**Hand-over after the visit to the state agricultural colleges' purchasing office**

The colleges are replacing the parlours on their teaching farms and will buy by framework tender. They want a double-box robotic milking stall: cows walk in when they like, are fed, cleaned, milked and let out, with nobody present. With our dealers' orders we should plan for 100 a year.

**Work**
- 110 cows, 2.5 milkings a day each; a cow fills a box for about eight minutes.
- Up to 1,000 kg of animal in each box. Body lengths differ by 250 mm.
- Teat ends 300 to 600 mm above the floor and up to 550 mm ahead of the rump.
- 3 kg of cup and hose drag to handle. Milking vacuum 44 kPa, to ISO 5707. Ear tags to ISO 11785.
- Foremilk and bad milk kept out of the tank; cups rinsed between cows.

**Barn**
- Body within 6.3 m long, 2.8 m wide and 2.7 m high. Whatever guides cows may stand outside that width.
- It arrives assembled and tested. The hired crane lifts 4.5 t.
- Supplies: 400 V three-phase, 32 A, 10 kW connected; air at 6 bar; water; 110 mm floor drains.
- Dung, ammonia and daily hosing.

**Safety**
- A cow leaning with 1.5 kN on a shut gate's free edge stays in. In a power cut she can be let out by hand.
- A closing gate presses with at most 200 N at its edge. Nothing that reaches under a cow pushes her with more than 600 N.
- Anyone entering where machinery moves stops it, and it restarts only from outside.

**Money and shop**
- The tender ceiling is €180,000 installed, so factory cost should stay near €80,000.
- College mechanics do the repairs; wearing parts should follow published standards.
- We are stable fitters working in sheet and tube. Our laser table takes 3 × 1.5 m, our brake 3 m. Welders are scarce, and no single tool may cost over €15,000.

The designer's answer:

**What the herd asks of the layout**

1. **One arm for both boxes.** 110 cows × 2.5 gives 275 milkings a day. At eight minutes in two boxes, that is 18.3 h. If the arm needs two minutes per cow (an estimate), it works 9.2 h. A second arm would stand idle most of the day and add a second gantry to an €80,000 machine.

2. **Boxes side by side, served from behind.** Boxes end to end would need at least 2.7 m of arm travel, one box length, beside the cow lane. Side by side, 1.7 m is enough, and the gantry hangs in a clad room that also holds the pumps. The price is an arm that works between hind legs, near dung and kicks. Hanging rear plates with gutters shield it, and nozzles wash the cameras.

3. **The trough sets the cow's place.** It travels 300 mm, so short and long cows both stand with the rump near the rear plate. An air cylinder swings the plate after her by up to 15°, pulling with at most 362 × 0.095 / 0.9 = 38 N at its foot.

**Getting a cup to a teat**

4. **Overhead gantry.** Floor rails would fill with dung. The bridge runs in two stainless channels along the tops of the side walls.
   - Reach is 1,100 mm: from 90 mm behind the upper cups to 623 mm ahead of the plumb rear plate.
   - Cross travel is ±850 mm, because the outermost cups hang at ±845 mm.
   - Lift is 700 mm. It puts the forearm's axis 220 to 920 mm above the barn floor; the upper cups need 781 mm.

5. **A slide inside a fixed column.** A one-piece mast moving through the bridge would rise to 2,010 + 700 = 2,710 mm, over the height limit before any roof.

6. **Oil for the heavy axes.** Nine cylinders (three arm axes, four gates, two troughs) share one 2.2 kW pack at 60 bar. Electric axes would each need a sealed motor, reducer and brake in a hosed barn. Load-holding valves do the braking.
   - Reach: 380 mm² × 6 MPa = 2,280 N pushing, 424 mm² × 6 MPa = 2,540 N pulling.
   - Lift: 290 mm² × 6 MPa = 1,740 N, against about 590 N of arm and payload.
   - All three axes at full speed ask for about 24 l/min going forward and up, and 29 going back and down. 2.2 kW at 60 bar gives at most 22, so the pack has an accumulator.

7. **A rope-doubled cross ram.** A plain cylinder of 1,700 mm stroke would be about 3.5 m long when extended. A through-rod ram moves 850 mm, and two 4 mm ropes over its sheaves double that.

8. **Bearings and bridge joints.** A 500 N push at the gripper acts 1.73 m below the cross tracks. Rollers 240 mm apart take it: 500 × 1.73 / 0.24 / 2 = 1,800 N each, plus the arm's weight, against 9 kN rated. The reach cylinder pulls 184 mm above the girders' axes, so each end of the front girder sees up to 2,540 × 0.184 / 2 = 234 N m. Four M10 screws per end, 23.3 mm from its axis, take 234 / 0.0233 / 4 = 2,510 N each, or 43 MPa of shear, far below yield. Whether their clamping also keeps the joint from slipping is to be worked out.

9. **A wrist that turns over.** Cups hang mouth down, so the head must roll 180°. An air swivel of 20 N m does this through a hollow 40 mm bar, which also carries hoses and ropes. The head pivots 20° each way. The pivot's air cylinders sit at the forearm's rear and pull ropes, which keeps the head narrow. With the head on its side, payload and an estimated 4.4 kg of head need 9.81 × (3 × 0.265 + 4.4 × 0.11) = 12.5 N m; the drive is rated at 13.

10. **Toggle claws.** The air cylinder's 140 N becomes about 125 N per claw on the cup. At a friction of 0.2 the two hold 50 N, against 30 N of payload.

11. **Cups go home by themselves.** Each milking cup's hose runs over a roller on its own air cylinder. A 660 mm stroke pays out 1,320 mm and later pulls the cup back, so the arm is free for the other box. The longest straight path, from an upper cup to a low front teat across the udder, is about 1,240 mm.

**Holding and releasing a cow**

12. **Gates.** Hoops are 42.4 mm tube, on acetal bearings that can be replaced without cutting welds. Each cylinder acts 350 mm from the hinge.
    - Closing at 12 bar gives at most 290 × 1.2 × 0.35 = 122 N m, or 122 N at the 1 m edge.
    - Shut, the 180 bar relief holds 290 × 18 × 0.342 = 1,785 N m, about 1.8 kN at the edge.
    - A hand lever joins both ports, so the gate can be pushed open without power.

13. **Floor.** If the slab supported only the sills, a cross joist with a 10 kN cow 320 mm from each end would see 10,000 × 320 / 28,300 = 113 MPa. 304 yields near 210.

**Keeping milk apart**

14. Each box has its own receiver and pump, with a diverter to tank, bucket or drain. Flow and conductivity are read per quarter. A shared preparation cup cleans teats and sends foremilk to a waste jar.

**Making, at two machines a week**

- **Frame:** sawn 304 box section, welded. Mild steel would need galvanising and would suffer from hosing and ammonia. That our few welders can keep up with two machines a week isn't shown; their hours must be worked out.
- **Floors:** three 10 mm laser-cut plates. The largest are 2,644 × 1,479 and 2,199 × 1,499 mm, which fit the table, the second with 1 mm to spare.
- **Cladding:** 2 mm stainless, cut and folded, mostly screwed on to save welding. The side canopy is split into 2,870 and 800 mm lengths to suit the brake.
- **Gates:** bent and coped tube, welded in a jig.
- **Head shells and hoppers:** rotationally moulded HDPE with 6 mm walls. At 200 of each a year, injection moulds would break the tool limit.
- **Milk vessels and lines:** 316, purged when welded.
- **Gripper head:** milled aluminium body, stainless lid and claws. Sheaves, hose rollers and cup holders are machined acetal.
- **Bought:** cylinders, pumps, cameras, valves, heater and controls.

**Assembly and service**

1. Weld base, posts, divider and eave rails; weld the roof frame aside.
2. Fit the head shells and hoppers, then troughs, rear plates, mats and grates; hang the gates.
3. Screw in the cup stores.
4. Lower the gantry from above, shim its tracks, then fit the forearm.
5. Fit energy chains and plant, then screw in the roof frame and pin the reach cylinder.
6. Hang the cabinet, and lay cables and hoses.
7. Add the covers, door and cladding, prove the stop circuit, and test.

The oil pack, 480 × 540 mm in plan, passes the door, which leaves 735 mm beside its switch. With the canopy off, track stops unscrew so that rollers can be run out. Removing the whole bridge means taking off the roof.

**Check against the brief**

- **275 milkings a day:** to be tested; it rests on two arm minutes per cow.
- **1,000 kg per box:** met in the joists, at 113 MPa; not shown in the grate. A 2.5 kN hoof on two of its 14 mm rods gives 1,250 × 131 / 4 / 269 = 152 MPa if each span is taken alone. As she steps, one hind foot can carry half of her, 5 kN, which doubles that to 304 MPa, above yield. Continuity over five combs lowers this; by how much must be worked out, or the combs set closer. Rods of 12 mm would see 1,250 × 131 / 4 / 170 = 240 MPa, above yield.
- **Body lengths, 250 mm:** met, 300 mm.
- **Teats 550 mm ahead:** to be tested with the plate plumb: 623 mm, less what its gutter, whose lip stands 110 mm ahead of it, holds her off. If that is the whole 110 mm, 513 mm are left, a miss, and the gutter must be shallower or the reach longer. Missed with the plate fully forward: its foot then takes 233 mm and leaves 390 mm. The plate only follows her, so the controller sets the trough to the length entered for her tag, to keep her rump at the plumb plate.
- **Teat heights 300 to 600 mm:** the lift covers them. To be tested under low udders, as the camera's visor stands about 45 mm above the cup's mouth, and for hose length, with only 80 mm spare for detours.
- **3 kg payload:** to be tested; pivot torque and wet grip have little margin. The head must be weighed: above (13 / 9.81 − 0.795) / 0.11 = 4.8 kg the pivot needs larger cylinders.
- **44 kPa to ISO 5707:** regulator fitted; to be tested.
- **ISO 11785 tags:** standard met by the reader; its range to the ear is to be tested.
- **Milk separation and cup rinsing:** provided; to be tested.
- **Size:** met, 5.66 × 2.50 × 2.36 m. The wings stand outside and come off for transport, so the machine arrives assembled but for them. That misses the brief unless the colleges agree to it, which they have yet to be asked.
- **4.5 t:** to be weighed; an estimated 4.0 t leaves 0.5 t for the lifting gear. Lifting eyes are missed, so it is slung under the sills. It needs eyes there, about the weighed centre of gravity, and a frame that spreads the slings clear of the canopy. Where the eyes keep clear of the cows' feet, and how the sills bear the lift, is to be worked out.
- **Supply:** 32 A met, at 18 A. The 10 kW isn't shown, as 9.6 kW with everything at full load rests on guesses: the makers must state the rated inputs, and if these come to more, the heater must pause at full load. At estimated efficiencies the oil and vacuum pumps draw 2 × 2.2 / 0.8 = 5.5 kW, the milk pumps 2 × 0.55 / 0.7 = 1.57 and the 24 V supply 0.48 / 0.85 = 0.56. The heater therefore has 2 kW; 4 kW would take the draw to 11.6. It needs 2.3 h to warm its 80 l by 50 °C, and whether that keeps up with the washing is to be tested.
- **Air, water and drains:** met. The DN100 spigots end at floor level, over the 110 mm drains.
- **Dung, ammonia and hosing:** to be tested. The frame is 304, but the oil cylinders are painted steel.
- **1.5 kN on a gate:** to be tested. The cylinder holds it, but through pins fixed at one end that carry 1,500 / 0.342 = 4.4 kN. If the hinge upright took all 1,500 N m in twist, its 6 mm wall would see 136 MPa of shear, above yield. The bars share that load. How much they take, and the bending at the pins' M12 threads, must be worked out before release; if either yields, the upright needs a stronger tube or the pins a second support.
- **Release by hand:** missed from outside the box. The lever sits 1.8 m up and about 0.5 m inside the gate, over the cow. A cable must work it from outside; its way from a cylinder that swings with the gate is to be worked out, and the release is to be tested.
- **200 N closing:** met at rest: 122 N at the 1 m edge, and 290 × 1.2 × 0.35 / 0.76 = 160 N at the entry gate's waist, 0.76 m from the hinge, where 15 bar would press with the full 200 N. Free movement at 12 bar and the blow of a gate moving at 30°/s are to be tested. Opening misses that limit: at 35 bar it can push with about 600 N at the 1 m edge, and 491 × 3.5 × 0.35 / 0.76 = 790 N at the waist. At 7 bar it would be 491 × 0.7 × 0.35 / 0.76 = 158 N, but a cow leaning with 1.5 kN shuts in 4,400 / 290 = 15 MPa, or 150 bar, behind the load-holding valve, which 7 bar may not release. How a gate opens gently and yet under her weight is to be worked out.
- **600 N under a cow:** missed going down. Upward, the lift would press with about 1,150 N at full pressure; in a box the arm's limiter gives it 30 bar: 290 × 3 − 560 = 310 N with empty claws. The same limiter holds reach and cross to 500 N. At the 20 bar that the lift needs, the reach would push 770 N and pull 860 N, so the controller moves the lift alone there and sets the limiter for each move. Only software sees to that: at the lift's 30 bar the reach could pull with 424 × 3 = 1,270 N. What this adds to the two arm minutes is to be tested. Going down, its weight alone presses with up to 590 N, so it must sink without oil pressure; how is to be worked out, and the arm must be weighed, as 590 N is an estimate.
- **Entry stops movement:** missed in the boxes, where nothing detects a person who comes in by a cow's gate; only the stop buttons act there. Common safety sensors cannot tell people from cows, so safety switches on the gates must keep a box's trough still and the arm out of it until both gates have shut on a tagged cow. How someone shut in with her is noticed is to be worked out. The room's door switch stops the oil pack, cuts the valves and exhausts the air; reset is outside.
- **Standard wearing parts:** partly met. Claw, pivot and hose-lift air cylinders and oil valves follow ISO sizes; the other air cylinders, complete oil cylinders, swivels and cameras do not. Would spares in stock satisfy the colleges?
- **€80,000, and €15,000 per tool:** not costed. The single arm, shared oil pack and cheap moulds serve it.

Other weak spots: one failed arm stops both boxes. A trough can push with 1.7 kN before its relief opens, and must get the least pressure that moves it, to be found by trial. Only software keeps a wing's stay clear of the exit gate, by letting one gate per box open past 55°.

**Open points**

- The model below lacks what is still to be worked out: the boxes' entry stop, a lift that sinks without pressure, gently opening gates, the troughs' least pressure, hand release from outside and lifting eyes.
- Its release waits for all of these, and for the sums and tests left open above.

design.py (build123d, millimetres) builds the pieces and their assembly, and ends with product, the parts list, where each made piece names the folder of its shop programs. Part 1 of 6:

FILE: design.py
"""Double-box milking robot: two stalls side by side, served from behind by one hydraulic gantry arm."""
import collections
import contextlib
import functools
import math

from build123d import *


def both(half, middle=0):
    return (middle - half, middle + half)


PITCH = {3: 0.5, 4: 0.7, 5: 0.8, 6: 1, 8: 1.25, 10: 1.5, 12: 1.75, 16: 2}  # ISO 261 coarse threads
CLEAR = {3: 3.4, 4: 4.5, 5: 5.5, 6: 6.6, 8: 9, 10: 11, 12: 13.5, 16: 17.5}  # ISO 273 medium holes
WASHER_T = {6: 1.6, 8: 2}  # ISO 7093
SHOULDER_PLAY = 0.2  # ISO 7379 shoulders run this much over their length
PANEL_HOLE = 7.5  # M6 screws that meet the welded frame

# Frame. x = 0 at the gate posts; the cows look toward +x. Sections: wide, high, wall.
ROOM_Y, STALL_Y = 1150, 790  # half widths over the sills
CORNER_X, FRONT_X = -1440, 1590
CORNER_ANGLE = 52
NECK_X = CORNER_X + (ROOM_Y - STALL_Y) / math.tan(math.radians(CORNER_ANGLE))  # where the room has narrowed to the stalls
PANEL_PITCH, CORNER_STRIP, SEAM = 560, 95, 8
SEAMS = [CORNER_X - CORNER_STRIP - k * PANEL_PITCH for k in range(5)]
REAR_X = SEAMS[-1] - CORNER_STRIP
SILL, JOIST, WALL_POST, RAIL, CROSS_BEAM = (50, 90, 5), (60, 80, 5), (120, 40, 4), (50, 50, 4), (60, 60, 4)
FLOOR, FLOOR_T, MAT_T = 90, 10, 20
EAVE, RAIL_TOP, ROOF = 1860, 1910, 2238
RAIL_Z, ROOF_Z, BEAM_Z = EAVE + 25, ROOF - 25, EAVE - 30  # middles of the rails, roof beams and cross beams
SKIN = 2  # cladding
WALL_Y, POST_Y, FASCIA_Y = ROOM_Y - 25, STALL_Y - 25, 890
LINING_Y = ROOM_Y - SKIN - WALL_POST[1]  # inner face of the wall posts
THRESHOLD_X, HEAD_X, HOOD_X, END_X = -1130, 965, 1180, FRONT_X - 27  # rows of posts
BACK_X, NECK_POST_X = REAR_X + 25, NECK_X - SKIN - 25
ROOM_JOISTS, STALL_JOISTS = SEAMS[:4], (-450, 0, 480, HEAD_X)
STUB_PITCH = 575
STUBS = [-1345 - k * STUB_PITCH for k in range(5)]  # short posts behind the canopy
BEAM_FOOT_T, BEAM_SCREW_Z = 8, ROOF - 90  # the roof frame is screwed in over the gantry
CANOPY_X, CANOPY_SPLIT = -200, STUBS[3]  # the joint
RAIL_END = -240
LAST_STUB = RAIL_END - 30
FASCIA_STUBS = (240, 1075)
PANEL_ROWS = [190 + 525 * k for k in range(4)]
GUIDE_ROWS = (FLOOR + 41, FLOOR + 191)
PANEL_SCREW, EAVE_SCREW_Z, LIP_HALF = 42, 1895, 13
EAVE_SCREWS = [-450 - k * PANEL_PITCH for k in range(7)]
ROOF_SCREWS = [-350 - 660 * k for k in range(5)] + [-3150, -3780]
FASCIA_SCREWS = [-120 + 312 * k for k in range(6)] + [1517]
DOOR_HALF = 380
REAR_POSTS = (DOOR_HALF + 60, LINING_Y - 65)
OPENING_Y, CENTRE_HALF = 730, 100  # the arm's way into each stall
HOSE_WAY = (180, 216)  # lower edge of the opening in the bulkhead
STALL_MIDDLE = 420
GRATE_X, GRATE_HALF, GRATE_RODS = (-1095, -490), 130, 7
PAN_HALF, PAN_LONG, PAN_Z, PAN_FALL = GRATE_HALF - 20, STALL_JOISTS[0] - THRESHOLD_X - 55, 20, 3  # the drain pan under each grate
DRAIN, DRAIN_X = (104, 2), 58  # DN100, from the threshold
GRATE_COMBS = [28 + 137 * k for k in range(5)]
MAT_X = (THRESHOLD_X + 25, HEAD_X - 30)
MAT_SCREWS = [(x, y) for x in (-1050, -200, 870) for y in both(270)]
ANCHORS = [(x, y) for x in (-3480, -1750) for y in both(200)]  # M16

# Canopy and head end
CANOPY_OUT, CANOPY_LOW, CANOPY_HIGH, CANOPY_BEVEL, CANOPY_R = 100, 1938, 2205, 35, 8
FASCIA_END, FASCIA_CORNER, FASCIA_PAIR_Z = 1600, 70, 2212
COVER_SEAM, COVER_STEP = 1450, 790
COVER_SCREW_X, END_SCREW_X = 1350, 1500
SHELL_HALF, SHELL_DEEP, SHELL_WALL, SHELL_Y = 355, 140, 6, 360
SHELL_SIDE, SHELL_FACET, SHELL_CROWN, FACE_SCREW = 85, 200, 4, (75, 720)  # crown: the facets' angle
SHELL_Z, HOPPER_BACK, TOP = (100, 1908), 1130, 2355
HOPPER_PEAK, HOPPER_SLOPE = 1430, 9
HEAD_WALL_T, DECK_T, NUT_FLANGE = 3, 6, 1.5
SHELL_X = END_X + 25 + HEAD_WALL_T + NUT_FLANGE
SHELL_SCREWS = [(y, z) for y in both(250) for z in (250, 1750)]
HOPPER_SCREWS = [(x, y) for x in (1260, 1480) for y in both(280)]
FEED_X, FEED_Y, FEED_INLET_Z = 1440, 110, 240  # outlets and inlets of the hopper
HATCH_D, HATCH_AT, FUNNEL_T, FUNNEL_MOUTH, FUNNEL_SPOUT = 210, (-137, 150), 1.5, 52, (48.3, 2)  # under the lid

# Divider and gates
HOOP, BAR, WING_BAR, BEND_R = (42.4, 4), (33.7, 2.6), (38, 2.5), 80
HEAVY_HOOP = (HOOP[0], 6)  # the bows that a cow's shove twists
COPE, BAR_COPE = 42.5, 33.8  # hole saws that notch a tube to a hoop or a bar
BOW_SEAM = 500  # the butt welds of a gate's hoop, from its hinge
DIVIDER_Z = (245, 485, 725, 965, 1215, 1465)
DIVIDER_STILE = -815
HINGE_X, HINGE_Z, HINGE_T = 90, (545, 1590), 30  # from the post; undersides and height of the two bearings
HINGE_RIB_T, GATE_BEAM_MITRE = 4, 30
GATE_TOP, GATE_PITCH, GATE_SWING = 1715, 250, 70
GATE_BARS = [GATE_TOP - GATE_PITCH * k for k in range(1, 6)]
ENTRY_WIDE, ENTRY_WAIST, ENTRY_LOW = 1000, 760, 375
ENTRY_KNEES = (1110, 1060, 660, 580)
EXIT_WIDE, EXIT_WAIST, EXIT_LOW, EXIT_KNEE = 1010, 815, 215, 860
GATE_OPEN = {"near entry": 52, "near exit": 48, "far entry": 36, "far exit": 0}
WING_LOW, WING_PITCH, WING_STILE, WING_KINK, WING_TIP, WING_ANGLE = 480, 225, 120, 760, 380, 50
WING_MIDDLE, WING_TOP = WING_LOW + 2 * WING_PITCH, WING_LOW + 4 * WING_PITCH
STAY_LONG, STAY_Z, STAY_POST_Z, STAY_REACH = 1040, 1025, (620, 1170), 60  # the wing's stay; its pins stand this far off the post's and the wing's axis
STAY_FOOT = Vector(-HINGE_X, RAIL[0] + STAY_REACH)  # from the entry gate's hinge
ROD_END_OUT, PLUG_FLANGE = 40, 5
LUG_AT, LUG_HALF, LUG_WINDOW = 350, 48, (21, 15)  # the drive lug, from the hinge; its windows: middle, half width
GATE_ANCHOR = (480, 590)  # the cylinder's fixed pin: along the shut gate and into the stall
GATE_STROKE, GATE_CLOSED = 400, 595
OIL, REACH_OIL, PLATE_AIR, OIL_EYE = (25, 16, 35), (32, 22, 42), (32, 16, 37), 20  # cylinders: bore, rod, tube
EYE_ROOM, PAD_D, PAD_T, BOSS_LENGTH = OIL_EYE + SHOULDER_PLAY, 32, 16, 34
LUG_TOP = EAVE - BOSS_LENGTH - EYE_ROOM - PAD_T + 6
STAY_LUG_Z = STAY_Z - EYE_ROOM / 2 - 6
OIL_DEAD, PORT_X, PORT_PITCH = 145, 30, 22  # pin to pin, less the stroke; pin to ports; room for union nuts M12 x 1.5, ISO 8434-1
OIL_BLOCK, GATE_BLOCK, AIR_BLOCK = (70, 44, 14), (45, 58, 21), (45, 44, 14)  # port blocks: long, out from the axis, half high

# Gantry. Bridge and carriage are drawn about the column's axis at the tracks' height.
COLUMN_X, COLUMN_Y, ARM_Z, TRACK_Z = -1855, -STALL_MIDDLE, 250, 1960
REACH, CROSS_HALF, LIFT = (-770, 330), 850, (-30, 670)
TRACK = (80, 30, 8)  # channel: web, flanges, wall
ROLLER_D, ROLLER_STAND = 63.5, 35  # stand: from the roller's seat to the back of its track
PLATE_T, BUFFER = 10, 20
STOP_T, STOP_SCREW, BUFFER_Y = 20, 14, (TRACK[1] + TRACK[2]) / 2
SHIM_T = 2  # behind the reach tracks; chosen at assembly to set the rollers' side play
TRACK_Y = WALL_Y - 25 - SHIM_T
TRUCK_Y, TRUCK_ROLLER = TRACK_Y - ROLLER_STAND, 230
GIRDER = (50, 100, 6)
COLUMN_DEEP, COLUMN_WIDE, COLUMN_T, COLUMN_Z = 95, 120, 4, (-950, 50)  # deep and wide are halves
GIRDER_X = COLUMN_DEEP + PLATE_T + ROLLER_STAND + GIRDER[0] / 2
GIRDER_HALF = TRUCK_Y - 2 * PLATE_T
GIRDER_SCREWS = [(x, z) for x in both(12) for z in both(20)]  # they hold a girder's end against twist; their heads pass inside the reach track
CARRIAGE_ROLLER = TRUCK_Y - PLATE_T - BUFFER - ROLLER_D / 2 - CROSS_HALF
RAM_Z, RAM_SHEAVE, RAM_BLOCK, SHEAVE_D = 80, 540, 50, 100
ROPE_Z, TENSIONER_OUT = RAM_Z + RAM_BLOCK / 2 + 10, 55
MAST_PIN, REACH_STROKE, LIFT_STROKE = 240, 1110, 700
COVER_ROWS = (-920, -610, -300)
SLIDE_HALF, SLIDE_T, SLIDE_Z, SLIDE_ROLLERS = COLUMN_WIDE - COLUMN_T - ROLLER_STAND, 6, (63, 1080), (820, 1050)
LIFT_PIN_Z, LIFT_PORT, REACH_PORT = 115, 130, 300  # on the slide; from the barrels' pins
CHAIN_SECTION, CHAIN_WALL, CHAIN_PITCH, CHAIN_EAR, CHAIN_TIE, FOOT_T, TRAY_T = (47, 37), 1.5, 45, 31, 60, 6, 3
CHAIN_SCREWS = [(-12, y, 0) for y in both(CHAIN_EAR)]
CHAINS = {"Reach": (405, 185, 291), "Cross": (655, 235, 277), "Lift": (35, 655, 250)}  # fixed run, moving run, height over the bend
CHAIN_X, CHAIN_Y, CHAIN_Z, CHAIN_TRAY_X = -2175, TRUCK_Y - PLATE_T / 2, 1590, (-2790, -1480)  # the reach chain's fixed end and tray
TRAY_X, TRAY_Z, TRAY_END = -260, -370, 820  # the cross chain's tray
LOOP_X, LOOP_Z = -145, (370, 990)  # the lift chain's moving and fixed end, over the forearm

# Forearm and wrist, about the roll axis under the column
FOREARM, FOREARM_X = (90, 90, 3), (-110, 620)
FLANGE_X, BOX_X, BOX_HALF, BOX_Z = FOREARM_X[0] - PLATE_T, -345, 85, (-65, 210)
FOOT_SCREWS = [(x, y) for x in (-30, 130) for y in both(25)]
NOSE_X = FOREARM_X[1] + PLATE_T
NOSE_T, NOSE_SCREW, THRUST_T, END_PLAY = 30, 31, 1.5, 0.2
ROLL_BAR, ROLL_GROUND, ROLL_X = (40, 6), 39.9, (-196, NOSE_X + NOSE_T + THRUST_T + END_PLAY)
ROLL_BUSH, ROLL_SEAL = (ROLL_BAR[0], 44, 16, 52, 2), (52, 7)
SWIVEL_SCREW, HUB_SCREW_X, HUB_HALF = 40, -188, 26
PULL_X, PULL_Y, PULL_Z, PULL_STROKE, CLAW_STROKE = -310, 25, 110, 30, 15
COMPACTS = {CLAW_STROKE: (20, 18, 5.5, 10, 6), PULL_STROKE: (32, 24, 7.5, 12, 8)}  # air cylinders by stroke: bore, half square, counterbore, rod, thread; sections to ISO 21287
CENTRING_Z, PULLEY_D, PULLEY_T, PULLEY_TOE = 79, 40, 10, 8  # each pulley is turned to aim at the roll bar
GUIDED, GUIDE_ROD, GUIDE_Y = (54, 48, 24), 16, 34  # the centring cylinder: long, half wide, half deep; its two guide rods
YOKE, YOKE_OUT, YOKE_SCREWS, CENTRING_T = (12, 46, 19), 14, both(12), 8  # its yoke: thick, half wide, half deep; its face from the body's; the plate on it
SHEATH_D, SHEATH_STOP, SHEATH_AT, SHEATH_SPLAY = 5, (27, 41), (8, -6), 28  # Bowden sheaths: stop from the pulley; place in the bar; tangent to the head
LOOM_Z, UNION_AT = 6, (-178, -10, BOX_Z[1] - 13)
PIVOT_X, PIVOT_SWING = 730, 20
TOWER_X = 280
HEAD_HALF, HEAD_LONG, HEAD_TOP, LID_T = 38, 215, 30, 8
CUP_X, CUP_D, CLAW_BITE, CLAW_GRIP = 265, 42, 1, 2.5  # on a cup, the angle left to each jaw and the stroke left to its cylinder
CLAW_PIVOT, CLAW_TAIL, CLAW_Z, CLAW_T = (200, 22), (-35, 4), 11, 12
CROSSHEAD_X, CLAW_FACE = 170, 132
LID_SCREWS = [(x, y) for x in (70, 140) for y in both(33)]
CAMERA_TILT, CAMERA = 9, (165, 56, 58)  # long, wide, high
WINDOW_X, CAMERA_SEAL = CAMERA[0] - 10, (1, 0.8)  # the gasket, free and squeezed

# Troughs and rear plates
TROUGH_X, TROUGH_TRAVEL, TROUGH_Z, TROUGH_RIM, TROUGH_TOP = 950, 300, 415, 830, 1390
BAY_HALF = (POST_Y - SKIN - 50) / 2  # between the head posts
BAY_Y, TROUGH_TRACK_Z, TROUGH_ROLLERS, TROUGH_PIN = BAY_HALF + 25, 700, (360, 570), 153
TROUGH_HALF = BAY_HALF - ROLLER_STAND - 8
TROUGH_DOUBLER, PLATE_DOUBLER = (both(70), both(50), 5), ((-105, 21), both(45), 4)  # about the cylinder's pin: along x, across, thick
SPOUT = 240  # from the hopper's outlet; over the trough at both ends of its travel
HOOD_Z, HOOD_ROWS, KICK_TOP = (1400, 1790), (1450, 1740), 365
PLATE_HALF, PLATE_LONG, PLATE_SHEET, PLATE_TILT = 295, 900, 3, 15
PLATE_AT, PLATE_PINS = (NECK_POST_X + 55, (CENTRE_HALF + OPENING_Y) / 2, 1740), ((90, 30), (90, -200))
PLATE_STROKE, PLATE_CLOSED = 30, 203
PLATE_LUGS = (-PLATE_HALF - 8.6, PLATE_HALF + 10.6)  # the inner one locates, the outer one floats
PLATE_RIB, PLATE_STOP_Z, STOP_TAB = (20, 40, 4), 1100, (8, 100)
STOP_TAB_X, PLATE_BUFFER = PLATE_AT[0] - 25 - PLATE_RIB[0] - BUFFER, PLATE_HALF - 18

# Cup stores. They are drawn about the foot of their back plate.
STORE_X, STORE_Y, STORE_HALF, STORE_T, STORE_TOP = -1320, 805, 92, 3, 1785
CUP_ROWS, CUP_Y = {"upper": (-220, 770), "lower": (-130, 470)}, 40  # where the claws grip
CUP_SHELL, CUP_MOUTH = (-45, 95), -80
BRACKET_ARM, BRACKET_DROP, BRACKET_T, CUP_SEAT, PREP_ARM_TOP = 48, 95, 40, 5, 12
HOSE_D, HOSE_STROKE, HOSE_WHEEL, HOIST_X, SHELF_Z = 12, 660, 90, -70, 1115
HOIST_NOSE, HOIST_ROD = (22, 1.5), (10, 1.25)  # threads of a 25 bore to ISO 6432
HOSE_RIM, HOSE_BORE, HOSE_HUB = 18, 10.15, (20, 5, 3)  # the roller: its rim's width, its bore, and its hub: across, standing out, sunk for the screw's head
STORE_FOOT_Y, STORE_FOOT_SCREWS, STORE_TAB_T, STORE_STAY_Z = 780, [(25, y) for y in both(40)], 6, STORE_TOP - 120
STORE_SCREW_Z = STORE_STAY_Z - 42
PULSE_D, PULSE_OFF, PULSE_Z, AIR_WAY = 6, 10, 620, (-25, 545)  # the pulse tube beside each milk hose; where pulse and air hoses enter a store
HOIST_Y = [44 * k - 78 for k in range(4)]
SENSOR_Z, STORE_VALVES_Z, PULSATOR_Z, BOARD_Z, CHEEK_X = 740, 1010, 1210, 1500, -150
BOARD, BOARD_HOLE = (130, 90), 5  # size; holes from the edges
BOARD_BOX, BOX_FLOOR, BOX_HIGH, BOX_EAR = (-76, 76, -105, 66), 6, 42, 90
BOX_GLANDS = {ref: (x, BOARD_BOX[2], 22) for ref, x in (("J1", -42), ("J2", -12), ("J3", 29))}
CENTRE_X, PREP_OUT, PREP_Z, PREP_HALF, PREP_NECK, PREP_VALVES_Z = NECK_POST_X - 28, 150, 480, 22, 14, 980
PANE_WASH = (-32, 820)  # the arm shows the teat camera's pane to this nozzle between cows

# Plant at the room's rear
RECEIVER, RECEIVER_D, RECEIVER_Z, MILK_TUBE = (-3130, 815), 254, (330, 420, 720), (25, 1.5)  # DN25
RIM_D, RIM_T, RIM_SEAL, KNOB_R, INLET_STUB = 290, 8, (3, 2.4), 136, 25  # the gasket, free and squeezed
RECEIVER_LID_Z, RECEIVER_LID_T, TRAP_X = RECEIVER_Z[2] + RIM_T + RIM_SEAL[1], 6, -70
RECEIVER_TOP = RECEIVER_LID_Z + RECEIVER_LID_T
MILK_Z, MILK_FALL, MILK_LINE_Y = 670, 0.5, 1070
PLANT = (-3560, 760)  # oil pack on the far side, vacuum pump on the near side
PLANT_FEET, PUMP_FEET, RECEIVER_FEET = [(x, y) for x in both(220) for y in both(240)], [(x, -200) for x in both(45)], [(x, 0) for x in both(155)]
JAR, JAR_HIGH, JAR_FEET, REGULATOR_AT = (-3440, -395), 420, [(x, 0) for x in both(95)], (10, -190, 330)
FLOOR_TAPS = [(JAR[0] + x, JAR[1] + y) for x, y in JAR_FEET] + [(at[0] + x, side * (at[1] + y)) for side in (-1, 1) for at, feet in ((PLANT, PLANT_FEET), (RECEIVER, PUMP_FEET + RECEIVER_FEET)) for x, y in feet]
WALL_UNIT_X, WALL_UNIT_Z, WALL_SCREWS = SEAMS[3] - PANEL_PITCH / 2, 1440, (200, 320)
CABINET, CABINET_T, DIN_ROWS = (290, 220, 370), 3, (-130, 170)  # half wide, deep, half high
DOOR_T, DOOR_HINGE, DOOR_HINGES_Z = 10, (REAR_X - 14, DOOR_HALF + 40), (400, 1500)
FAN_AT, FAN_SCREW = (600, 2050), 90

# Control cabinet, about the middle of its back, and the ways of cables and hoses
MODULE_HALF, MODULE_DEEP, DIN_HALF, DIN_Y = 60, 120, 250, -CABINET_T - 7.5  # top-hat rail EN 60715, 35 x 7.5
MODULES = {"Mains unit": (-170, 150, 0), "Motor starters": (10, 180, 0), "Valve amplifier": (170, 100, 0),  # x, width, row
           "Power supply": (-200, 80, 1), "Safety relay": (-108, 100, 1), "Controller": (85, 280, 1)}
GLAND_X, GLAND_Y, GLAND_HIGH = (-190, -70, -10, 60, 190, 250), -70, 24
STOP_AT, EARTH_AT, AIR_UNIT_AT = (195, -60), (-235, -290), (-120, -250)
TOUCH_AT, DOOR_BUTTONS = (780, 1480), {"Emergency stop": (700, 1280), "Reset button": (700, 1200)}  # outside, on the rear wall
STALL_STOP_Y, STOP_BOX, STOP_BOX_EAR = 726, 28, 38  # on the beam over each pair of gates, above the cows' backs
COVER_SCREWS = [(x, 0, z) for x in both(CABINET[0] - 18) for z in (-330, 0, 330)]
GASKET_T, COVER_GAP, COVER_EARTH, FRAME_EARTH = 3, 2.2, (-215, -300), (-3660, 1075)
WALL_RUN_Z, ROOF_RUN_Y, LUG_HIGH = 1340, 200, 16
SERVICES = {"mains": (-3745, 1068), "air": (-3275, 1068), "water": (-3745, -1068), "near milk": (-3090, -1030), "far milk": (-3090, 1030),  # through the floor
            "near drain": (-3160, -1030), "far drain": (-3160, 1030), "foremilk drain": (JAR[0] - 180, JAR[1])}

# At work
COW = 10_000  # N
GRIP = Vector(COLUMN_X + PIVOT_X + CUP_X, COLUMN_Y, ARM_Z + CLAW_Z)
TO_CUP = Vector(STORE_X + CUP_ROWS["lower"][0], CUP_Y - STORE_Y, CUP_ROWS["lower"][1] + 2 * CLAW_Z) - GRIP  # with the head rolled over
CUP_DRAW = 150


# ---------------------------------------------------------------- features: each works on the part that is being built
X, Y, Z = Vector(1, 0, 0), Vector(0, 1, 0), Vector(0, 0, 1)
CUT, KEEP = Mode.SUBTRACT, Mode.INTERSECT


def across(axis, at):
    """The sketch plane square to an axis. It is drawn on in (y, z), (x, z) or (x, y)."""
    return {"x": Plane.YZ.offset(at), "y": Plane.XZ.offset(-at), "z": Plane.XY.offset(at)}[axis]


def rounded_path(points, radii, close=False):
    """Lines through the points, with an arc of the given radius in each corner."""
    points, edges, stops = [Vector(p) for p in points], [], []
    for k, (p, r) in enumerate(zip(points, radii)):
        if not r or not close and k in (0, len(points) - 1):
            stops.append((p, None, p))
            continue
        back, on = (points[k - 1] - p).normalized(), (points[(k + 1) % len(points)] - p).normalized()
        half = math.radians(back.get_angle(on)) / 2
        stops.append((p + back * r / math.tan(half), p + (back + on).normalized() * (r / math.sin(half) - r), p + on * r / math.tan(half)))
    for k, (start, middle, end) in enumerate(stops):
        if middle is not None:
            edges.append(Edge.make_three_point_arc(start, middle, end))
        following = stops[(k + 1) % len(stops)][0]
        if (close or k < len(stops) - 1) and (following - end).length > 1e-6:
            edges.append(Edge.make_line(end, following))
    return Wire(edges)


def outline(points):
    """A face through corners (u, v) or (u, v, radius)."""
    return Face(rounded_path([p[:2] for p in points], [p[2] if len(p) > 2 else 0 for p in points], close=True))


def oblong(u0, u1, v0, v1, r=0):
    return [(u0, v0, r), (u1, v0, r), (u1, v1, r), (u0, v1, r)]


def prism(points, axis, start, end, mode=Mode.ADD):
    """An outline extruded along an axis."""
    extrude(across(axis, min(start, end)) * outline(points), abs(end - start), dir={"x": X, "y": Y, "z": Z}[axis], mode=mode)


def block(x0, x1, y0, y1, z0, z1, r=0, mode=Mode.ADD):
    prism(oblong(x0, x1, y0, y1, r), "z", z0, z1, mode)


def folded(points, t, inside):
    """The section of a sheet: one face runs through the points, and the metal lies to the left of it."""
    points, face, back = [Vector(p) for p in points], [], []
    ways = [(b - a).normalized() for a, b in zip(points, points[1:])]
    for p, before, after in zip(points, [ways[0], *ways], [*ways, ways[-1]]):
        turn, q = before.cross(after).Z, p + Z.cross(before + after) * t / (1 + before.dot(after))
        near, far = (0, 0) if abs(turn) < 1e-9 else (inside + t, inside) if turn > 0 else (inside, inside + t)
        face.append((p.X, p.Y, near))
        back.append((q.X, q.Y, far))
    return face + back[::-1]


def fold(points, t, axis, start, end):
    """Sheet that is folded on the brake."""
    prism(folded(points, t, t if t < 3 else 1.5 * t), axis, start, end)


def boss(d, points, way, length, mode=Mode.ADD):
    """Cylinders that start at the points."""
    add([Solid.make_cylinder(d / 2, length, Plane(Vector(p), z_dir=way)) for p in points], mode=mode)


def drill(d, points, way, depth):
    boss(d, points, way, depth, CUT)


def tap(d, points, way, depth, pitch=None):
    """Blind threads, drilled three pitches deeper."""
    pitch = pitch or PITCH[d]
    drill(d, points, way, depth)
    drill(round(d - pitch, 1), points, way, depth + 3 * pitch)


def turned(points, mode=Mode.ADD):
    """A profile of (radius, z) revolved about z."""
    revolve(Plane.XZ * outline(points), Axis.Z, mode=mode)


def box_tube(section, axis, start, end):
    wide, high, wall = section
    prism(oblong(-wide / 2, wide / 2, -high / 2, high / 2, wall + 1), axis, start, end)
    prism(oblong(wall - wide / 2, wide / 2 - wall, wall - high / 2, high / 2 - wall, 1), axis, start, end, CUT)


def pipe(section, points, radius=0):
    """Round tube along the points, bent at one radius."""
    d, wall = section
    path = rounded_path(points, [radius] * len(points))
    start = Plane(Vector(points[0]), z_dir=Vector(points[1]) - Vector(points[0]))
    sweep(Face(Wire.make_circle(d / 2, start), [Wire.make_circle(d / 2 - wall, start)] if wall else []), path)


def grid(xs, ys, zs):
    return [(x, y, z) for x in xs for y in ys for z in zs]


def facing(point, way, x=None):
    """The place of a piece whose z axis points along way."""
    return Plane(Vector(point), x_dir=x, z_dir=way).location


def polar(length, degrees):
    return Vector(length * math.cos(math.radians(degrees)), length * math.sin(math.radians(degrees)))


# ---------------------------------------------------------------- the list of pieces
PIECES, MAKERS = {}, {}
STAINLESS, ACETAL = "stainless steel 304", "acetal (POM)"
BRUSHED, BRIGHT, BLUE, ORANGE, MILK_HOSE = "brushed stainless steel", "stainless steel", "#2f74e0 paint", "#f26a1b plastic", "#b4b85a plastic"


def listed(name, entry):
    def enter(function):
        PIECES[name], MAKERS[name] = entry, functools.cache(function)
        return MAKERS[name]
    return enter


def made(name, material=STAINLESS, finish=BRUSHED, **more):
    return listed(name, {"folder": name.lower().replace(" ", "_"), "material": material, "finish": finish, **more})


def bought(name, sold_as, material=None, finish=BRIGHT, grams=None, **more):
    return listed(name, {"bought": sold_as, "finish": finish, **({"material": material} if material else {}), **({"grams": grams} if grams else {}), **more})


def threads(d, points, way, length, male=False, pitch=None):
    return [{"male": male, "d": d, "pitch": pitch or PITCH[d], "from": list(p), "to": list(Vector(p) + way * length)} for p in points]


# ---------------------------------------------------------------- fasteners, all stainless A2; those without a lock nut are set with medium thread lock
HEADS = {"ISO7380": {4: (7.6, 2.2, 2.5), 5: (9.5, 2.75, 3), 6: (10.5, 3.3, 4), 8: (14, 4.4, 5)},  # across, high, key
         "ISO4762": {3: (5.5, 3, 2.5), 4: (7, 4, 3), 5: (8.5, 5, 4), 6: (10, 6, 5), 8: (13, 8, 6), 10: (16, 10, 8)},
         "ISO10642": {6: (13.44, 3.72, 4)}}


def make_screw(standard, d, length):
    wide, high, key = HEADS[standard][d]
    head = {"ISO4762": [(d / 2, 0), (wide / 2, 0), (wide / 2, 0.9 * high), (0.45 * wide, high), (0, high)],
            "ISO10642": [(d / 2, -high), (wide / 2, 0), (0, 0)]}.get(standard, [(d / 2, 0), (wide / 2, 0), (wide / 2, 0.2 * high), (0.4 * wide, 0.65 * high), (0.24 * wide, high), (0, high)])
    with BuildPart() as p:
        turned([(0, -length), (0.4 * d, -length), (d / 2, 0.1 * d - length), *head])
        with BuildSketch(Plane.XY.offset(head[-1][1])):
            RegularPolygon(key / 2, 6, major_radius=False)
        extrude(amount=-0.55 * high, mode=CUT)
    return p.part


def screw(standard, d, length):
    """Enters a screw in the list of pieces, and gives its name."""
    size = f"M{d}x{length}"
    name = {"ISO7380": "Button screw ", "ISO4762": "Cap screw ", "ISO10642": "Countersunk screw "}[standard] + size
    if name not in PIECES:
        bought(name, f"{standard} {size}", STAINLESS)(functools.partial(make_screw, standard, d, length))
    return name


button, cap, sunk = (functools.partial(screw, standard) for standard in HEADS)


def make_shoulder_screw(d, length, thread, engaged):
    length += SHOULDER_PLAY
    with BuildPart() as p:
        turned([(0, -length - engaged), (0.4 * thread, -length - engaged), (thread / 2, 0.1 * thread - length - engaged), (thread / 2, -length),
                (d / 2 - 0.02, -length), (d / 2 - 0.02, 0), (0.75 * d + 0.5, 0), (0.75 * d + 0.5, d / 2), (0, d / 2)])
        with BuildSketch(Plane.XY.offset(d / 2)):
            RegularPolygon(d / 4, 6, major_radius=False)
        extrude(amount=-d / 3, mode=CUT)
    return p.part


def shoulder(d, length, thread, engaged, kind="Shoulder screw"):
    name = f"{kind} {d}x{length}"
    if name not in PIECES:
        bought(name, f"stainless shoulder screw {d} x {length}, M{thread} x {engaged}, with thread lock", STAINLESS,
               threads=threads(thread, [(0, 0, -length - SHOULDER_PLAY)], -Z, engaged, male=True))(functools.partial(make_shoulder_screw, d, length, thread, engaged))
    return name


def make_bush(bore, outside, length, flange, thick):  # sold oversize for a reamed H7 bore, and drawn as pressed in
    with BuildPart() as p:
        turned([(bore / 2 + 0.03, thick - length), (outside / 2 - 0.3, thick - length), (outside / 2, thick - length + 0.6), (outside / 2, 0), (flange / 2, 0), (flange / 2, thick), (bore / 2 + 0.03, thick)])
    return p.part


def bush(bore, outside, length, flange, thick):
    name = f"Flanged bush {bore}x{length}"
    if name not in PIECES:
        bought(name, f"flanged plain bush {bore} x {outside} x {length}, flange {flange}, plastic", "filled pa6 with solid lubricant", "dark grey plastic")(functools.partial(make_bush, bore, outside, length, flange, thick))
    return name


def large_washer(d):
    with BuildPart() as p:
        turned(oblong(d / 2 + 0.2, 1.5 * d, 0, WASHER_T[d]))
    return p.part


@bought("Large washer M6", "large washer 6.4 x 18 x 1.6, ISO 7093", STAINLESS)
def make_large_washer_m6():
    return large_washer(6)


@bought("Large washer M8", "large washer 8.4 x 24 x 2, ISO 7093", STAINLESS)
def make_large_washer_m8():
    return large_washer(8)


def lock_nut(d, flats, high, over_all):
    with BuildPart() as p:
        with BuildSketch():
            RegularPolygon(flats / 2, 6, major_radius=False)
        extrude(amount=high)
        turned([(0, high), (0.47 * flats, high), (0.4 * flats, over_all), (0, over_all)])
        drill(d, [(0, 0, 0)], Z, over_all)
    return p.part


@bought("Lock nut M8", "ISO7040 M8", STAINLESS)
def make_lock_nut_m8():
    return lock_nut(8, 13, 6.8, 9.2)


@bought("Lock nut M16", "ISO7040 M16", STAINLESS)
def make_lock_nut_m16():
    return lock_nut(16, 24, 14.8, 19.6)


# ---------------------------------------------------------------- base; all welds are TIG, pickled and passivated, and purged on the milk side
def mitre(x, degrees, keep):
    """Saws a sill through its outer edge at x."""
    split(bisect_by=Plane((x, -SILL[0] / 2, 0), z_dir=polar(1, degrees)), keep=keep)


def plain_tube(section, axis, length):
    with BuildPart() as p:
        box_tube(section, axis, 0, length)
    return p.part


@made("Room sill")
def make_room_sill():
    with BuildPart() as p:
        box_tube(SILL, "x", REAR_X - CORNER_X, 50)
        mitre(0, CORNER_ANGLE / 2, Keep.BOTTOM)
    return p.part


@made("Corner sill")
def make_corner_sill():
    length = math.hypot(NECK_X - CORNER_X, ROOM_Y - STALL_Y)
    with BuildPart() as p:
        box_tube(SILL, "x", -50, length + 50)
        mitre(0, -CORNER_ANGLE / 2, Keep.TOP)
        mitre(length, -CORNER_ANGLE / 2, Keep.BOTTOM)
    return p.part


@made("Stall sill")
def make_stall_sill():
    with BuildPart() as p:
        box_tube(SILL, "x", NECK_X - 50, FRONT_X)
        mitre(NECK_X, CORNER_ANGLE / 2, Keep.TOP)
        drill(10, grid((COVER_SCREW_X, END_SCREW_X), [-25], [0]), Y, SILL[2])  # for the barn's fence
    return p.part


@made("Rear sill")
def make_rear_sill():
    return plain_tube(SILL, "x", 2 * (ROOM_Y - SILL[0]))


@made("Cross sill")
def make_cross_sill():
    return plain_tube(SILL, "x", 2 * (STALL_Y - SILL[0]))


@made("Room joist")
def make_room_joist():
    return plain_tube(JOIST, "x", 2 * (ROOM_Y - SILL[0]))


@made("Stall joist")
def make_stall_joist():
    return plain_tube(JOIST, "x", 2 * (STALL_Y - SILL[0]))


@made("Grate bearer")
def make_grate_bearer():  # under the hind feet
    return plain_tube(JOIST, "x", PAN_LONG)


@made("Drain pan")
def make_drain_pan():
    with BuildPart() as p:
        block(-DRAIN_X, PAN_LONG - DRAIN_X, *both(PAN_HALF), 0, SKIN)
        drill(DRAIN[0] - 2 * DRAIN[1], [(0, 0, 0)], Z, SKIN)
    return p.part


@made("Drain spigot")
def make_drain_spigot():  # over the barn's 110 mm drain
    with BuildPart() as p:
        pipe(DRAIN, [(0, 0, 0), (0, 0, 2 * PAN_Z)])
        split(bisect_by=Plane(Pos(0, 0, PAN_Z) * Rot(0, -PAN_FALL, 0)), keep=Keep.BOTTOM)
    return p.part


@made("Plant floor")
def make_plant_floor():
    with BuildPart() as p:
        block(REAR_X + 50.5, SEAMS[2] - 0.5, *both(ROOM_Y - 50.5), -FLOOR_T, 0)
        drill(8, [(x, y, 0) for x, y in FLOOR_TAPS], -Z, FLOOR_T)
        drill(18, [(x, y, 0) for x, y in ANCHORS[:2]], -Z, FLOOR_T)
        drill(40, [(x, y, 0) for x, y in SERVICES.values()], -Z, FLOOR_T)
        drill(6, [(*FRAME_EARTH, 0)], -Z, FLOOR_T)
    return p.part


@made("Room floor")
def make_room_floor():
    inset = 50.5 * math.tan(math.radians(CORNER_ANGLE / 2))
    edge = [(SEAMS[2] + 0.5, ROOM_Y - 50.5), (CORNER_X - inset, ROOM_Y - 50.5), (NECK_X - inset, STALL_Y - 50.5), (THRESHOLD_X - 25.5, STALL_Y - 50.5)]
    with BuildPart() as p:
        prism(edge + [(x, -y) for x, y in edge[::-1]], "z", -FLOOR_T, 0)
        drill(18, [(x, y, 0) for x, y in ANCHORS[2:]], -Z, FLOOR_T)
        drill(30, [(NECK_POST_X, 0, 0)], -Z, FLOOR_T)  # vents and drains the centre post
        drill(8, [(STORE_X + x, middle + y, 0) for middle in both(STORE_FOOT_Y) for x, y in STORE_FOOT_SCREWS], -Z, FLOOR_T)
        with BuildSketch():  # over the 110 mm drain
            with Locations((-1850, 0)), GridLocations(18, 1, 6, 1):
                SlotOverall(100, 8, rotation=90)
        extrude(amount=-FLOOR_T, mode=CUT)
    return p.part


@made("Stall floor")
def make_stall_floor():
    with BuildPart() as p:
        block(THRESHOLD_X + 25.5, FRONT_X - 50.5, *both(STALL_Y - 50.5), -FLOOR_T, 0)
        for middle in both(STALL_MIDDLE):
            block(GRATE_X[0] + 20, GRATE_X[1] - 20, *both(PAN_HALF, middle), -FLOOR_T, 0, 10, CUT)
            drill(6, [(x, middle + y, 0) for x, y in MAT_SCREWS], -Z, FLOOR_T)
    return p.part


@made("Floor mat", "rubber NR", "black rubber")
def make_floor_mat():
    with BuildPart() as p:
        block(*MAT_X, STALL_MIDDLE - STALL_Y + 12, STALL_MIDDLE - 1, *both(MAT_T / 2))
        block(MAT_X[0], GRATE_X[1] + 1, *both(GRATE_HALF + 1), *both(MAT_T), mode=CUT)
        for y in (STALL_MIDDLE, STALL_MIDDLE - POST_Y):  # round the posts
            block(*both(32), *both(32, y), *both(MAT_T), 5, CUT)
        drill(20, [(x, y, MAT_T) for x, y in MAT_SCREWS], -Z, 2 * MAT_T)
    return p.part


@made("Mat button")
def make_mat_button():
    with BuildPart() as p:
        turned([(3.3, MAT_T), (9, MAT_T), (9.5, MAT_T - 0.5), (9.5, 0), (15, 0), (15, -2), (3.3, -2)])
    return p.part


@made("Grate rod", finish=BRIGHT)
def make_grate_rod():
    with BuildPart() as p:
        boss(14, [(0, 0, 0)], X, GRATE_X[1] - GRATE_X[0])
    return p.part


GRATE_Y = [(k - GRATE_RODS // 2) * 40 for k in range(GRATE_RODS)]


@made("Grate comb")
def make_grate_comb():
    with BuildPart() as p:
        block(*both(3), *both(GRATE_HALF), 0, MAT_T - 1)
        prism([(24 - GRATE_HALF, 0), (50 - GRATE_HALF, -30, 10), (GRATE_HALF - 50, -30, 10), (GRATE_HALF - 24, 0)], "x", *both(3))
        drill(14.4, grid([-3], GRATE_Y, [MAT_T + 0.2]), X, 6)
    return p.part


# ---------------------------------------------------------------- posts and roof frame
@made("Wall post", finish="dark grey steel")
def make_wall_post():
    with BuildPart() as p:
        box_tube(WALL_POST, "z", FLOOR, EAVE)
        drill(6, grid(both(PANEL_SCREW), [-20], PANEL_ROWS), Y, WALL_POST[2])
    return p.part


@made("Stall post")
def make_stall_post():
    return plain_tube(RAIL, "z", EAVE - CROSS_BEAM[1] - FLOOR)


@made("Neck post")
def make_neck_post():
    with BuildPart() as p:
        box_tube(RAIL, "z", FLOOR, EAVE)
        drill(6, grid([25], [0], PANEL_ROWS), -X, RAIL[2])
        drill(6, grid([-25], [0], (*GUIDE_ROWS, STORE_SCREW_Z)), X, RAIL[2])
    return p.part


@made("Head post")
def make_head_post():
    with BuildPart() as p:
        box_tube(RAIL, "z", FLOOR, EAVE)
        drill(6, grid([0], [-25], GUIDE_ROWS + HOOD_ROWS), Y, 50)
    return p.part


@made("Kick post")
def make_kick_post():
    with BuildPart() as p:
        box_tube(RAIL, "z", FLOOR, COVER_STEP - 10)
        drill(6, grid([0], [25], GUIDE_ROWS), -Y, RAIL[2])
    return p.part


@made("Cover rail")
def make_cover_rail():
    with BuildPart() as p:
        box_tube(RAIL, "x", 25, END_X - HOOD_X - 25)
        drill(6, grid((COVER_SCREW_X - HOOD_X, END_SCREW_X - HOOD_X), [-25], [0]), Y, RAIL[2])
    return p.part


@made("Eave rail")
def make_eave_rail():
    with BuildPart() as p:
        box_tube(RAIL, "x", REAR_X, RAIL_END)
        drill(6, grid(EAVE_SCREWS, [-25], [EAVE_SCREW_Z - RAIL_Z]), Y, RAIL[2])
    return p.part


def other_hand(part, plane=Plane.XZ):
    with BuildPart() as p:
        add(part)
        mirror(about=plane, mode=Mode.REPLACE)
    return p.part


@made("Far eave rail")
def make_far_eave_rail():
    return other_hand(make_eave_rail())


@made("Roof rail")
def make_roof_rail():
    with BuildPart() as p:
        box_tube(RAIL, "x", REAR_X, RAIL_END)
        drill(6, grid(ROOF_SCREWS, [0], [25]), -Z, RAIL[2])
    return p.part


@made("Fascia rail")
def make_fascia_rail():
    with BuildPart() as p:
        box_tube(RAIL, "x", THRESHOLD_X - 30, FASCIA_END)
        drill(6, grid(FASCIA_SCREWS, [-25], [EAVE_SCREW_Z - RAIL_Z]), Y, RAIL[2])
    return p.part


@made("Far fascia rail")
def make_far_fascia_rail():
    return other_hand(make_fascia_rail())


@made("Rear rail")
def make_rear_rail():
    with BuildPart() as p:
        box_tube(RAIL, "y", *both(WALL_Y - 25))
        drill(6, grid([-25], (-900, 0, 900), [10]), X, RAIL[2])
    return p.part


@made("Roof beam")
def make_roof_beam():
    with BuildPart() as p:
        box_tube(RAIL, "y", *both(TRACK_Y - BEAM_FOOT_T))
        drill(6, grid([0], both(950), [25]), -Z, RAIL[2])
    return p.part


@made("Beam foot")
def make_beam_foot():
    with BuildPart() as p:
        prism(oblong(*both(25), -35, ROOF - BEAM_SCREW_Z, 4), "y", *both(BEAM_FOOT_T / 2))
        drill(8, grid([0], [-BEAM_FOOT_T / 2], both(15)), Y, BEAM_FOOT_T)
    return p.part


@made("Cross beam")
def make_cross_beam():
    return plain_tube(CROSS_BEAM, "x", 2 * FASCIA_Y)


@made("Gate beam")
def make_gate_beam():
    with BuildPart() as p:
        add(make_cross_beam())
        top, back = CROSS_BEAM[1] / 2, CROSS_BEAM[1] * math.tan(math.radians(GATE_BEAM_MITRE))
        prism([(0, top), (back, -top), (2 * FASCIA_Y - back, -top), (2 * FASCIA_Y, top)], "y", *both(CROSS_BEAM[0]), KEEP)
        drill(5, [(x, -CROSS_BEAM[0] / 2, 0) for at in both(STALL_STOP_Y, FASCIA_Y) for x in both(STOP_BOX_EAR, at)], Y, CROSS_BEAM[2])
    return p.part


@made("Stall tie")
def make_stall_tie():
    return plain_tube(RAIL, "x", 2 * (FASCIA_Y - 50))


@made("Outrigger")
def make_outrigger():
    return plain_tube(RAIL, "x", WALL_Y - 25 - FASCIA_Y)


@made("Stub post")
def make_stub_post():
    with BuildPart() as p:
        box_tube(RAIL, "z", 0, ROOF - 50 - RAIL_TOP)
        for z in (TRACK_Z, BEAM_SCREW_Z):
            drill(CLEAR[8] + 1, grid([0], [25], both(15, z - RAIL_TOP)), -Y, 50)
            drill(16, grid([0], [-25], both(15, z - RAIL_TOP)), Y, RAIL[2])  # for the screws' heads
    return p.part


@made("Fascia post")
def make_fascia_post():
    with BuildPart() as p:
        box_tube(RAIL, "z", 0, ROOF - 6 - RAIL_TOP)
        drill(6, grid(both(13), [-25], [FASCIA_PAIR_Z - RAIL_TOP]), Y, RAIL[2])
    return p.part


BEVEL_OUT = Vector(0, -1, 1).normalized()
BEVEL_MIDDLE = Vector(0, CANOPY_BEVEL / 2 - CANOPY_OUT, CANOPY_HIGH + CANOPY_BEVEL / 2 - ROOF)  # from the roof's edge


@made("Canopy bracket")
def make_canopy_bracket():
    seat, down = BEVEL_MIDDLE - BEVEL_OUT * SKIN, Vector(0, -1, -1).normalized()
    knee, tip = seat - down * 21, seat + down * 12
    with BuildPart() as p:
        fold([(0, knee.Z - 30), (0, knee.Z), (knee.Y, knee.Z), (tip.Y, tip.Z)], 3, "x", *both(28))
        drill(6, [seat + X * x for x in both(16)], -BEVEL_OUT, 3)
    return p.part


# ---------------------------------------------------------------- divider
def straight(section, length, coped=()):
    """A tube along x. Coped ends are notched to a hoop whose axis stands upright at that x."""
    with BuildPart() as p:
        pipe(section, [(15 * (0 in coped), 0, 0), (length - 15 * (length in coped), 0, 0)])
        if coped:
            drill(COPE, grid(coped, [0], [-30]), Z, 60)
    return p.part


@made("Divider rear bar", finish=BRIGHT)
def make_divider_rear_bar():
    return straight(HOOP, -NECK_POST_X - 50)


@made("Divider front bar", finish=BRIGHT)
def make_divider_front_bar():
    return straight(HOOP, HEAD_X - 50)


@made("Divider low rear bar", finish=BRIGHT)
def make_divider_low_rear_bar():
    return straight(BAR, -NECK_POST_X - 50)


@made("Divider low front bar", finish=BRIGHT)
def make_divider_low_front_bar():
    return straight(BAR, HEAD_X - 50)


@made("Divider short bar", finish=BRIGHT)
def make_divider_short_bar():
    return straight(HOOP, -DIVIDER_STILE - 25, [0])


@made("Divider stile", finish=BRIGHT)
def make_divider_stile():
    length = DIVIDER_Z[4] - DIVIDER_Z[2]
    return straight(HOOP, length, [0, length])


# ---------------------------------------------------------------- cladding
@made("Wall panel")
def make_wall_panel():
    with BuildPart() as p:
        prism(oblong(*both((PANEL_PITCH - SEAM) / 2), FLOOR + 1, EAVE - 1, 2), "y", 0, SKIN)
        drill(PANEL_HOLE, grid(both(PANEL_PITCH / 2 - PANEL_SCREW), [0], PANEL_ROWS), Y, SKIN)
    return p.part


@made("Corner panel")
def make_corner_panel():
    neck = (NECK_X - CORNER_X, ROOM_Y - STALL_Y)
    with BuildPart() as p:
        fold([(SEAM / 2 - CORNER_STRIP, 0), (0, 0), neck, (neck[0], ROOM_Y - OPENING_Y)], SKIN, "z", FLOOR + 1, EAVE - 64)
        fold([(SEAM / 2 - CORNER_STRIP, 0), (0, 0), Vector(neck) * 0.98], SKIN, "z", EAVE - 64, EAVE - 1)  # past the cross beam
        drill(PANEL_HOLE, grid([neck[0]], [ROOM_Y - OPENING_Y - 25], PANEL_ROWS), -X, SKIN)
        drill(PANEL_HOLE, grid([PANEL_SCREW - CORNER_STRIP], [0], PANEL_ROWS), Y, SKIN)
    return p.part


@made("Far corner panel")
def make_far_corner_panel():
    return other_hand(make_corner_panel())


@made("Rear panel")
def make_rear_panel():
    with BuildPart() as p:
        fold([(0, ROOM_Y - DOOR_HALF - 70), (0, 0), (CORNER_STRIP - SEAM / 2, 0)], SKIN, "z", FLOOR + 1, EAVE - 1)
        drill(PANEL_HOLE, grid([CORNER_STRIP - PANEL_SCREW], [0], PANEL_ROWS), Y, SKIN)
        drill(PANEL_HOLE, grid([0], [ROOM_Y - REAR_POSTS[0] - PANEL_SCREW], PANEL_ROWS), X, SKIN)
    return p.part


@made("Far rear panel")
def make_far_rear_panel():
    y, z = TOUCH_AT[0] - ROOM_Y, TOUCH_AT[1]
    with BuildPart() as p:
        add(other_hand(make_rear_panel()))
        prism(oblong(*both(170, y), *both(115, z), 5), "x", 0, SKIN, CUT)
        drill(CLEAR[5], grid([0], both(182, y), both(100, z)), X, SKIN)
        drill(22.5, [(0, v - ROOM_Y, w) for v, w in DOOR_BUTTONS.values()], X, SKIN)
    return p.part


CANOPY_LINE = [(45, SKIN), (CANOPY_BEVEL - CANOPY_OUT, SKIN), (-CANOPY_OUT, CANOPY_HIGH - ROOF), (-CANOPY_OUT, CANOPY_LOW - ROOF), (-SKIN, EAVE_SCREW_Z + 10 - ROOF), (-SKIN, EAVE_SCREW_Z - LIP_HALF - ROOF)]


def canopy(start, end):
    """A length of the canopy, about the roof's edge."""
    along = lambda xs: [x for x in xs if start < x < end]
    with BuildPart() as p:
        prism(folded(CANOPY_LINE[:4], SKIN, CANOPY_R), "x", start, end)
        drill(PANEL_HOLE, grid(along(ROOF_SCREWS), [25], [0]), Z, SKIN)
        drill(PANEL_HOLE, [BEVEL_MIDDLE + X * x for at in along(STUBS[::2] + [LAST_STUB]) for x in both(16, at)], -BEVEL_OUT, SKIN)
    return p.part


def soffit(start, end):
    """The canopy's underside, which is welded to it along the corner."""
    with BuildPart() as p:
        fold([(SKIN - CANOPY_OUT, CANOPY_LOW - ROOF), *CANOPY_LINE[4:]], SKIN, "x", start, end)
        drill(PANEL_HOLE, grid([x for x in EAVE_SCREWS if start < x < end], [0], [EAVE_SCREW_Z - ROOF]), -Y, SKIN)
    return p.part


@made("Soffit", finish=BLUE)
def make_soffit():
    return soffit(CANOPY_SPLIT + 0.5, CANOPY_X)


@made("Far soffit", finish=BLUE)
def make_far_soffit():
    return other_hand(make_soffit())


@made("Rear soffit", finish=BLUE)
def make_rear_soffit():
    return soffit(REAR_X, CANOPY_SPLIT - 0.5)


@made("Far rear soffit", finish=BLUE)
def make_far_rear_soffit():
    return other_hand(make_rear_soffit())


@made("Canopy", finish=BLUE)
def make_canopy():
    return canopy(CANOPY_SPLIT + 0.5, CANOPY_X)


@made("Far canopy", finish=BLUE)
def make_far_canopy():
    return other_hand(make_canopy(), Plane.YZ)


@made("Rear canopy", finish=BLUE)
def make_rear_canopy():
    return canopy(REAR_X, CANOPY_SPLIT - 0.5)


@made("Far rear canopy", finish=BLUE)
def make_far_rear_canopy():
    return other_hand(make_rear_canopy())


@made("Canopy cap", finish=BLUE)
def make_canopy_cap():
    inner = ROOM_Y - FASCIA_Y - SKIN - 0.5
    with BuildPart() as p:
        prism([(inner, SKIN), *CANOPY_LINE[1:], (inner, CANOPY_LINE[-1][1])], "x", *both(SKIN / 2))
    return p.part

@made("Gable", finish=BLUE)
def make_gable():
    side = [(y - ROOM_Y, z) for y, z in CANOPY_LINE[1:]]
    with BuildPart() as p:
        prism(side + [(-y, z) for y, z in side[::-1]], "x", -SKIN, 0)
        drill(PANEL_HOLE, grid([0], (-900, 0, 900), (RAIL_Z + 10 - ROOF, -15)), -X, SKIN)
        prism(oblong(*both(80, FAN_AT[0]), *both(82, FAN_AT[1] - ROOF), 10), "x", -SKIN, 0, CUT)
        drill(CLEAR[5], grid([0], both(FAN_SCREW, FAN_AT[0]), both(FAN_SCREW, FAN_AT[1] - ROOF)), -X, SKIN)
    return p.part


@bought("Edge trim", "rubber edge trim with a steel clip core, for 2 mm sheet", "EPDM rubber", "black rubber")
def make_edge_trim():
    with BuildPart() as p:
        prism([(-4, -10), (-4, 4, 3), (4, 4, 3), (4, -10), (SKIN / 2, -10), (SKIN / 2, 0), (-SKIN / 2, 0), (-SKIN / 2, -10)], "y", *both(90))
    return p.part


@made("Bulkhead")
def make_bulkhead():
    with BuildPart() as p:
        prism(oblong(*both(WALL_Y - 26), 1, ROOF - EAVE - 1), "x", -SKIN, 0)
        prism(oblong(*both(120, HOSE_WAY[0]), HOSE_WAY[1], 350, 30), "x", -SKIN, 0, CUT)  # hoses and cables to the stalls
    return p.part


@made("Roof sheet")
def make_roof_sheet():
    with BuildPart() as p:
        block(-STUB_PITCH / 2 + 1, 1.5 * STUB_PITCH - 1, *both(WALL_Y - 22), 0, SKIN, 2)
        drill(PANEL_HOLE, grid((0, STUB_PITCH), both(950), [0]), Z, SKIN)
    return p.part


@made("Rear roof sheet")
def make_rear_roof_sheet():
    with BuildPart() as p:
        block(REAR_X - STUBS[4], STUB_PITCH / 2 - 1, *both(WALL_Y - 22), 0, SKIN, 2)
        drill(PANEL_HOLE, grid([0], both(950), [0]), Z, SKIN)
    return p.part


@made("Fascia", finish=BLUE)
def make_fascia():
    low = RAIL_Z - 2 - ROOF
    with BuildPart() as p:
        prism([(CANOPY_X, low), (FASCIA_END, low), (FASCIA_END, -SKIN, FASCIA_CORNER), (CANOPY_X, -SKIN)], "y", -SKIN, 0)
        fold([(40, SKIN), (-SKIN, SKIN), (-SKIN, -40)], SKIN, "x", CANOPY_X, FASCIA_END - FASCIA_CORNER - 10)
        prism(oblong(FASCIA_END - FASCIA_CORNER - 10, FASCIA_END - FASCIA_CORNER - 7, -5, 0), "y", -SKIN, 0, CUT)  # bend relief
        drill(PANEL_HOLE, grid(FASCIA_SCREWS, [0], [EAVE_SCREW_Z - ROOF]), -Y, SKIN)
        drill(PANEL_HOLE, [(x, 0, FASCIA_PAIR_Z - ROOF) for at in FASCIA_STUBS for x in both(13, at)], -Y, SKIN)
    return p.part


@made("Far fascia", finish=BLUE)
def make_far_fascia():
    return other_hand(make_fascia())


@made("Fascia end", finish=BLUE)
def make_fascia_end():
    wide, top = FASCIA_Y - LID_HALF, -SKIN
    with BuildPart() as p:
        prism(folded([(FASCIA_END, EAVE + 1 - ROOF), (FASCIA_END, top), (FASCIA_END - FASCIA_CORNER - 6, top)], SKIN, FASCIA_CORNER - SKIN), "y", 0, wide)
        block(FASCIA_END - 5, FASCIA_END, 0, RAIL[0] + 2, EAVE - ROOF, RAIL_TOP + 1 - ROOF, mode=CUT)
    return p.part


@made("Far fascia end", finish=BLUE)
def make_far_fascia_end():
    return other_hand(make_fascia_end())


@made("Side cover", finish=BLUE)
def make_side_cover():
    low, high = HEAD_X - 28 - COVER_SEAM, HOOD_X - 28 - COVER_SEAM
    with BuildPart() as p:
        fold([(low, 50), (low, 0), (-1.5, 0)], SKIN, "z", FLOOR + 1, COVER_STEP)
        fold([(high, 50), (high, 0), (-1.5, 0)], SKIN, "z", COVER_STEP + 4, EAVE - 1)
        block(high + 8, -1.5, 0, SKIN, COVER_STEP, COVER_STEP + 4)
        drill(PANEL_HOLE, grid([COVER_SCREW_X - COVER_SEAM], [0], PANEL_ROWS), Y, SKIN)
    return p.part


@made("Far side cover", finish=BLUE)
def make_far_side_cover():
    return other_hand(make_side_cover())


@made("Corner cover", finish=BLUE)
def make_corner_cover():
    end = END_X + 25 + HEAD_WALL_T + 1 + SKIN - COVER_SEAM
    with BuildPart() as p:
        prism(folded([(1.5, 0), (end, 0), (end, STALL_Y - SHELL_Y - SHELL_HALF)], SKIN, CANOPY_R), "z", FLOOR + 1, EAVE - 1)
        drill(PANEL_HOLE, grid([END_SCREW_X - COVER_SEAM], [0], PANEL_ROWS), Y, SKIN)
    return p.part


@made("Far corner cover", finish=BLUE)
def make_far_corner_cover():
    return other_hand(make_corner_cover())


@made("Head wall")
def make_head_wall():
    with BuildPart() as p:
        prism(oblong(*both(STALL_Y - 42), FLOOR + 1, EAVE + 40), "x", 0, HEAD_WALL_T)
        for middle in both(SHELL_Y):
            drill(12, grid([0], both(FACE_SCREW[0], middle), [FACE_SCREW[1]]), X, HEAD_WALL_T)  # plug welds, which also place the stays
            for y, z in SHELL_SCREWS:  # slots, as the shells grow with warmth
                prism(oblong(*both(PANEL_HOLE / 2, middle + y), *both(8, z), 3.5), "x", 0, HEAD_WALL_T, CUT)
    return p.part
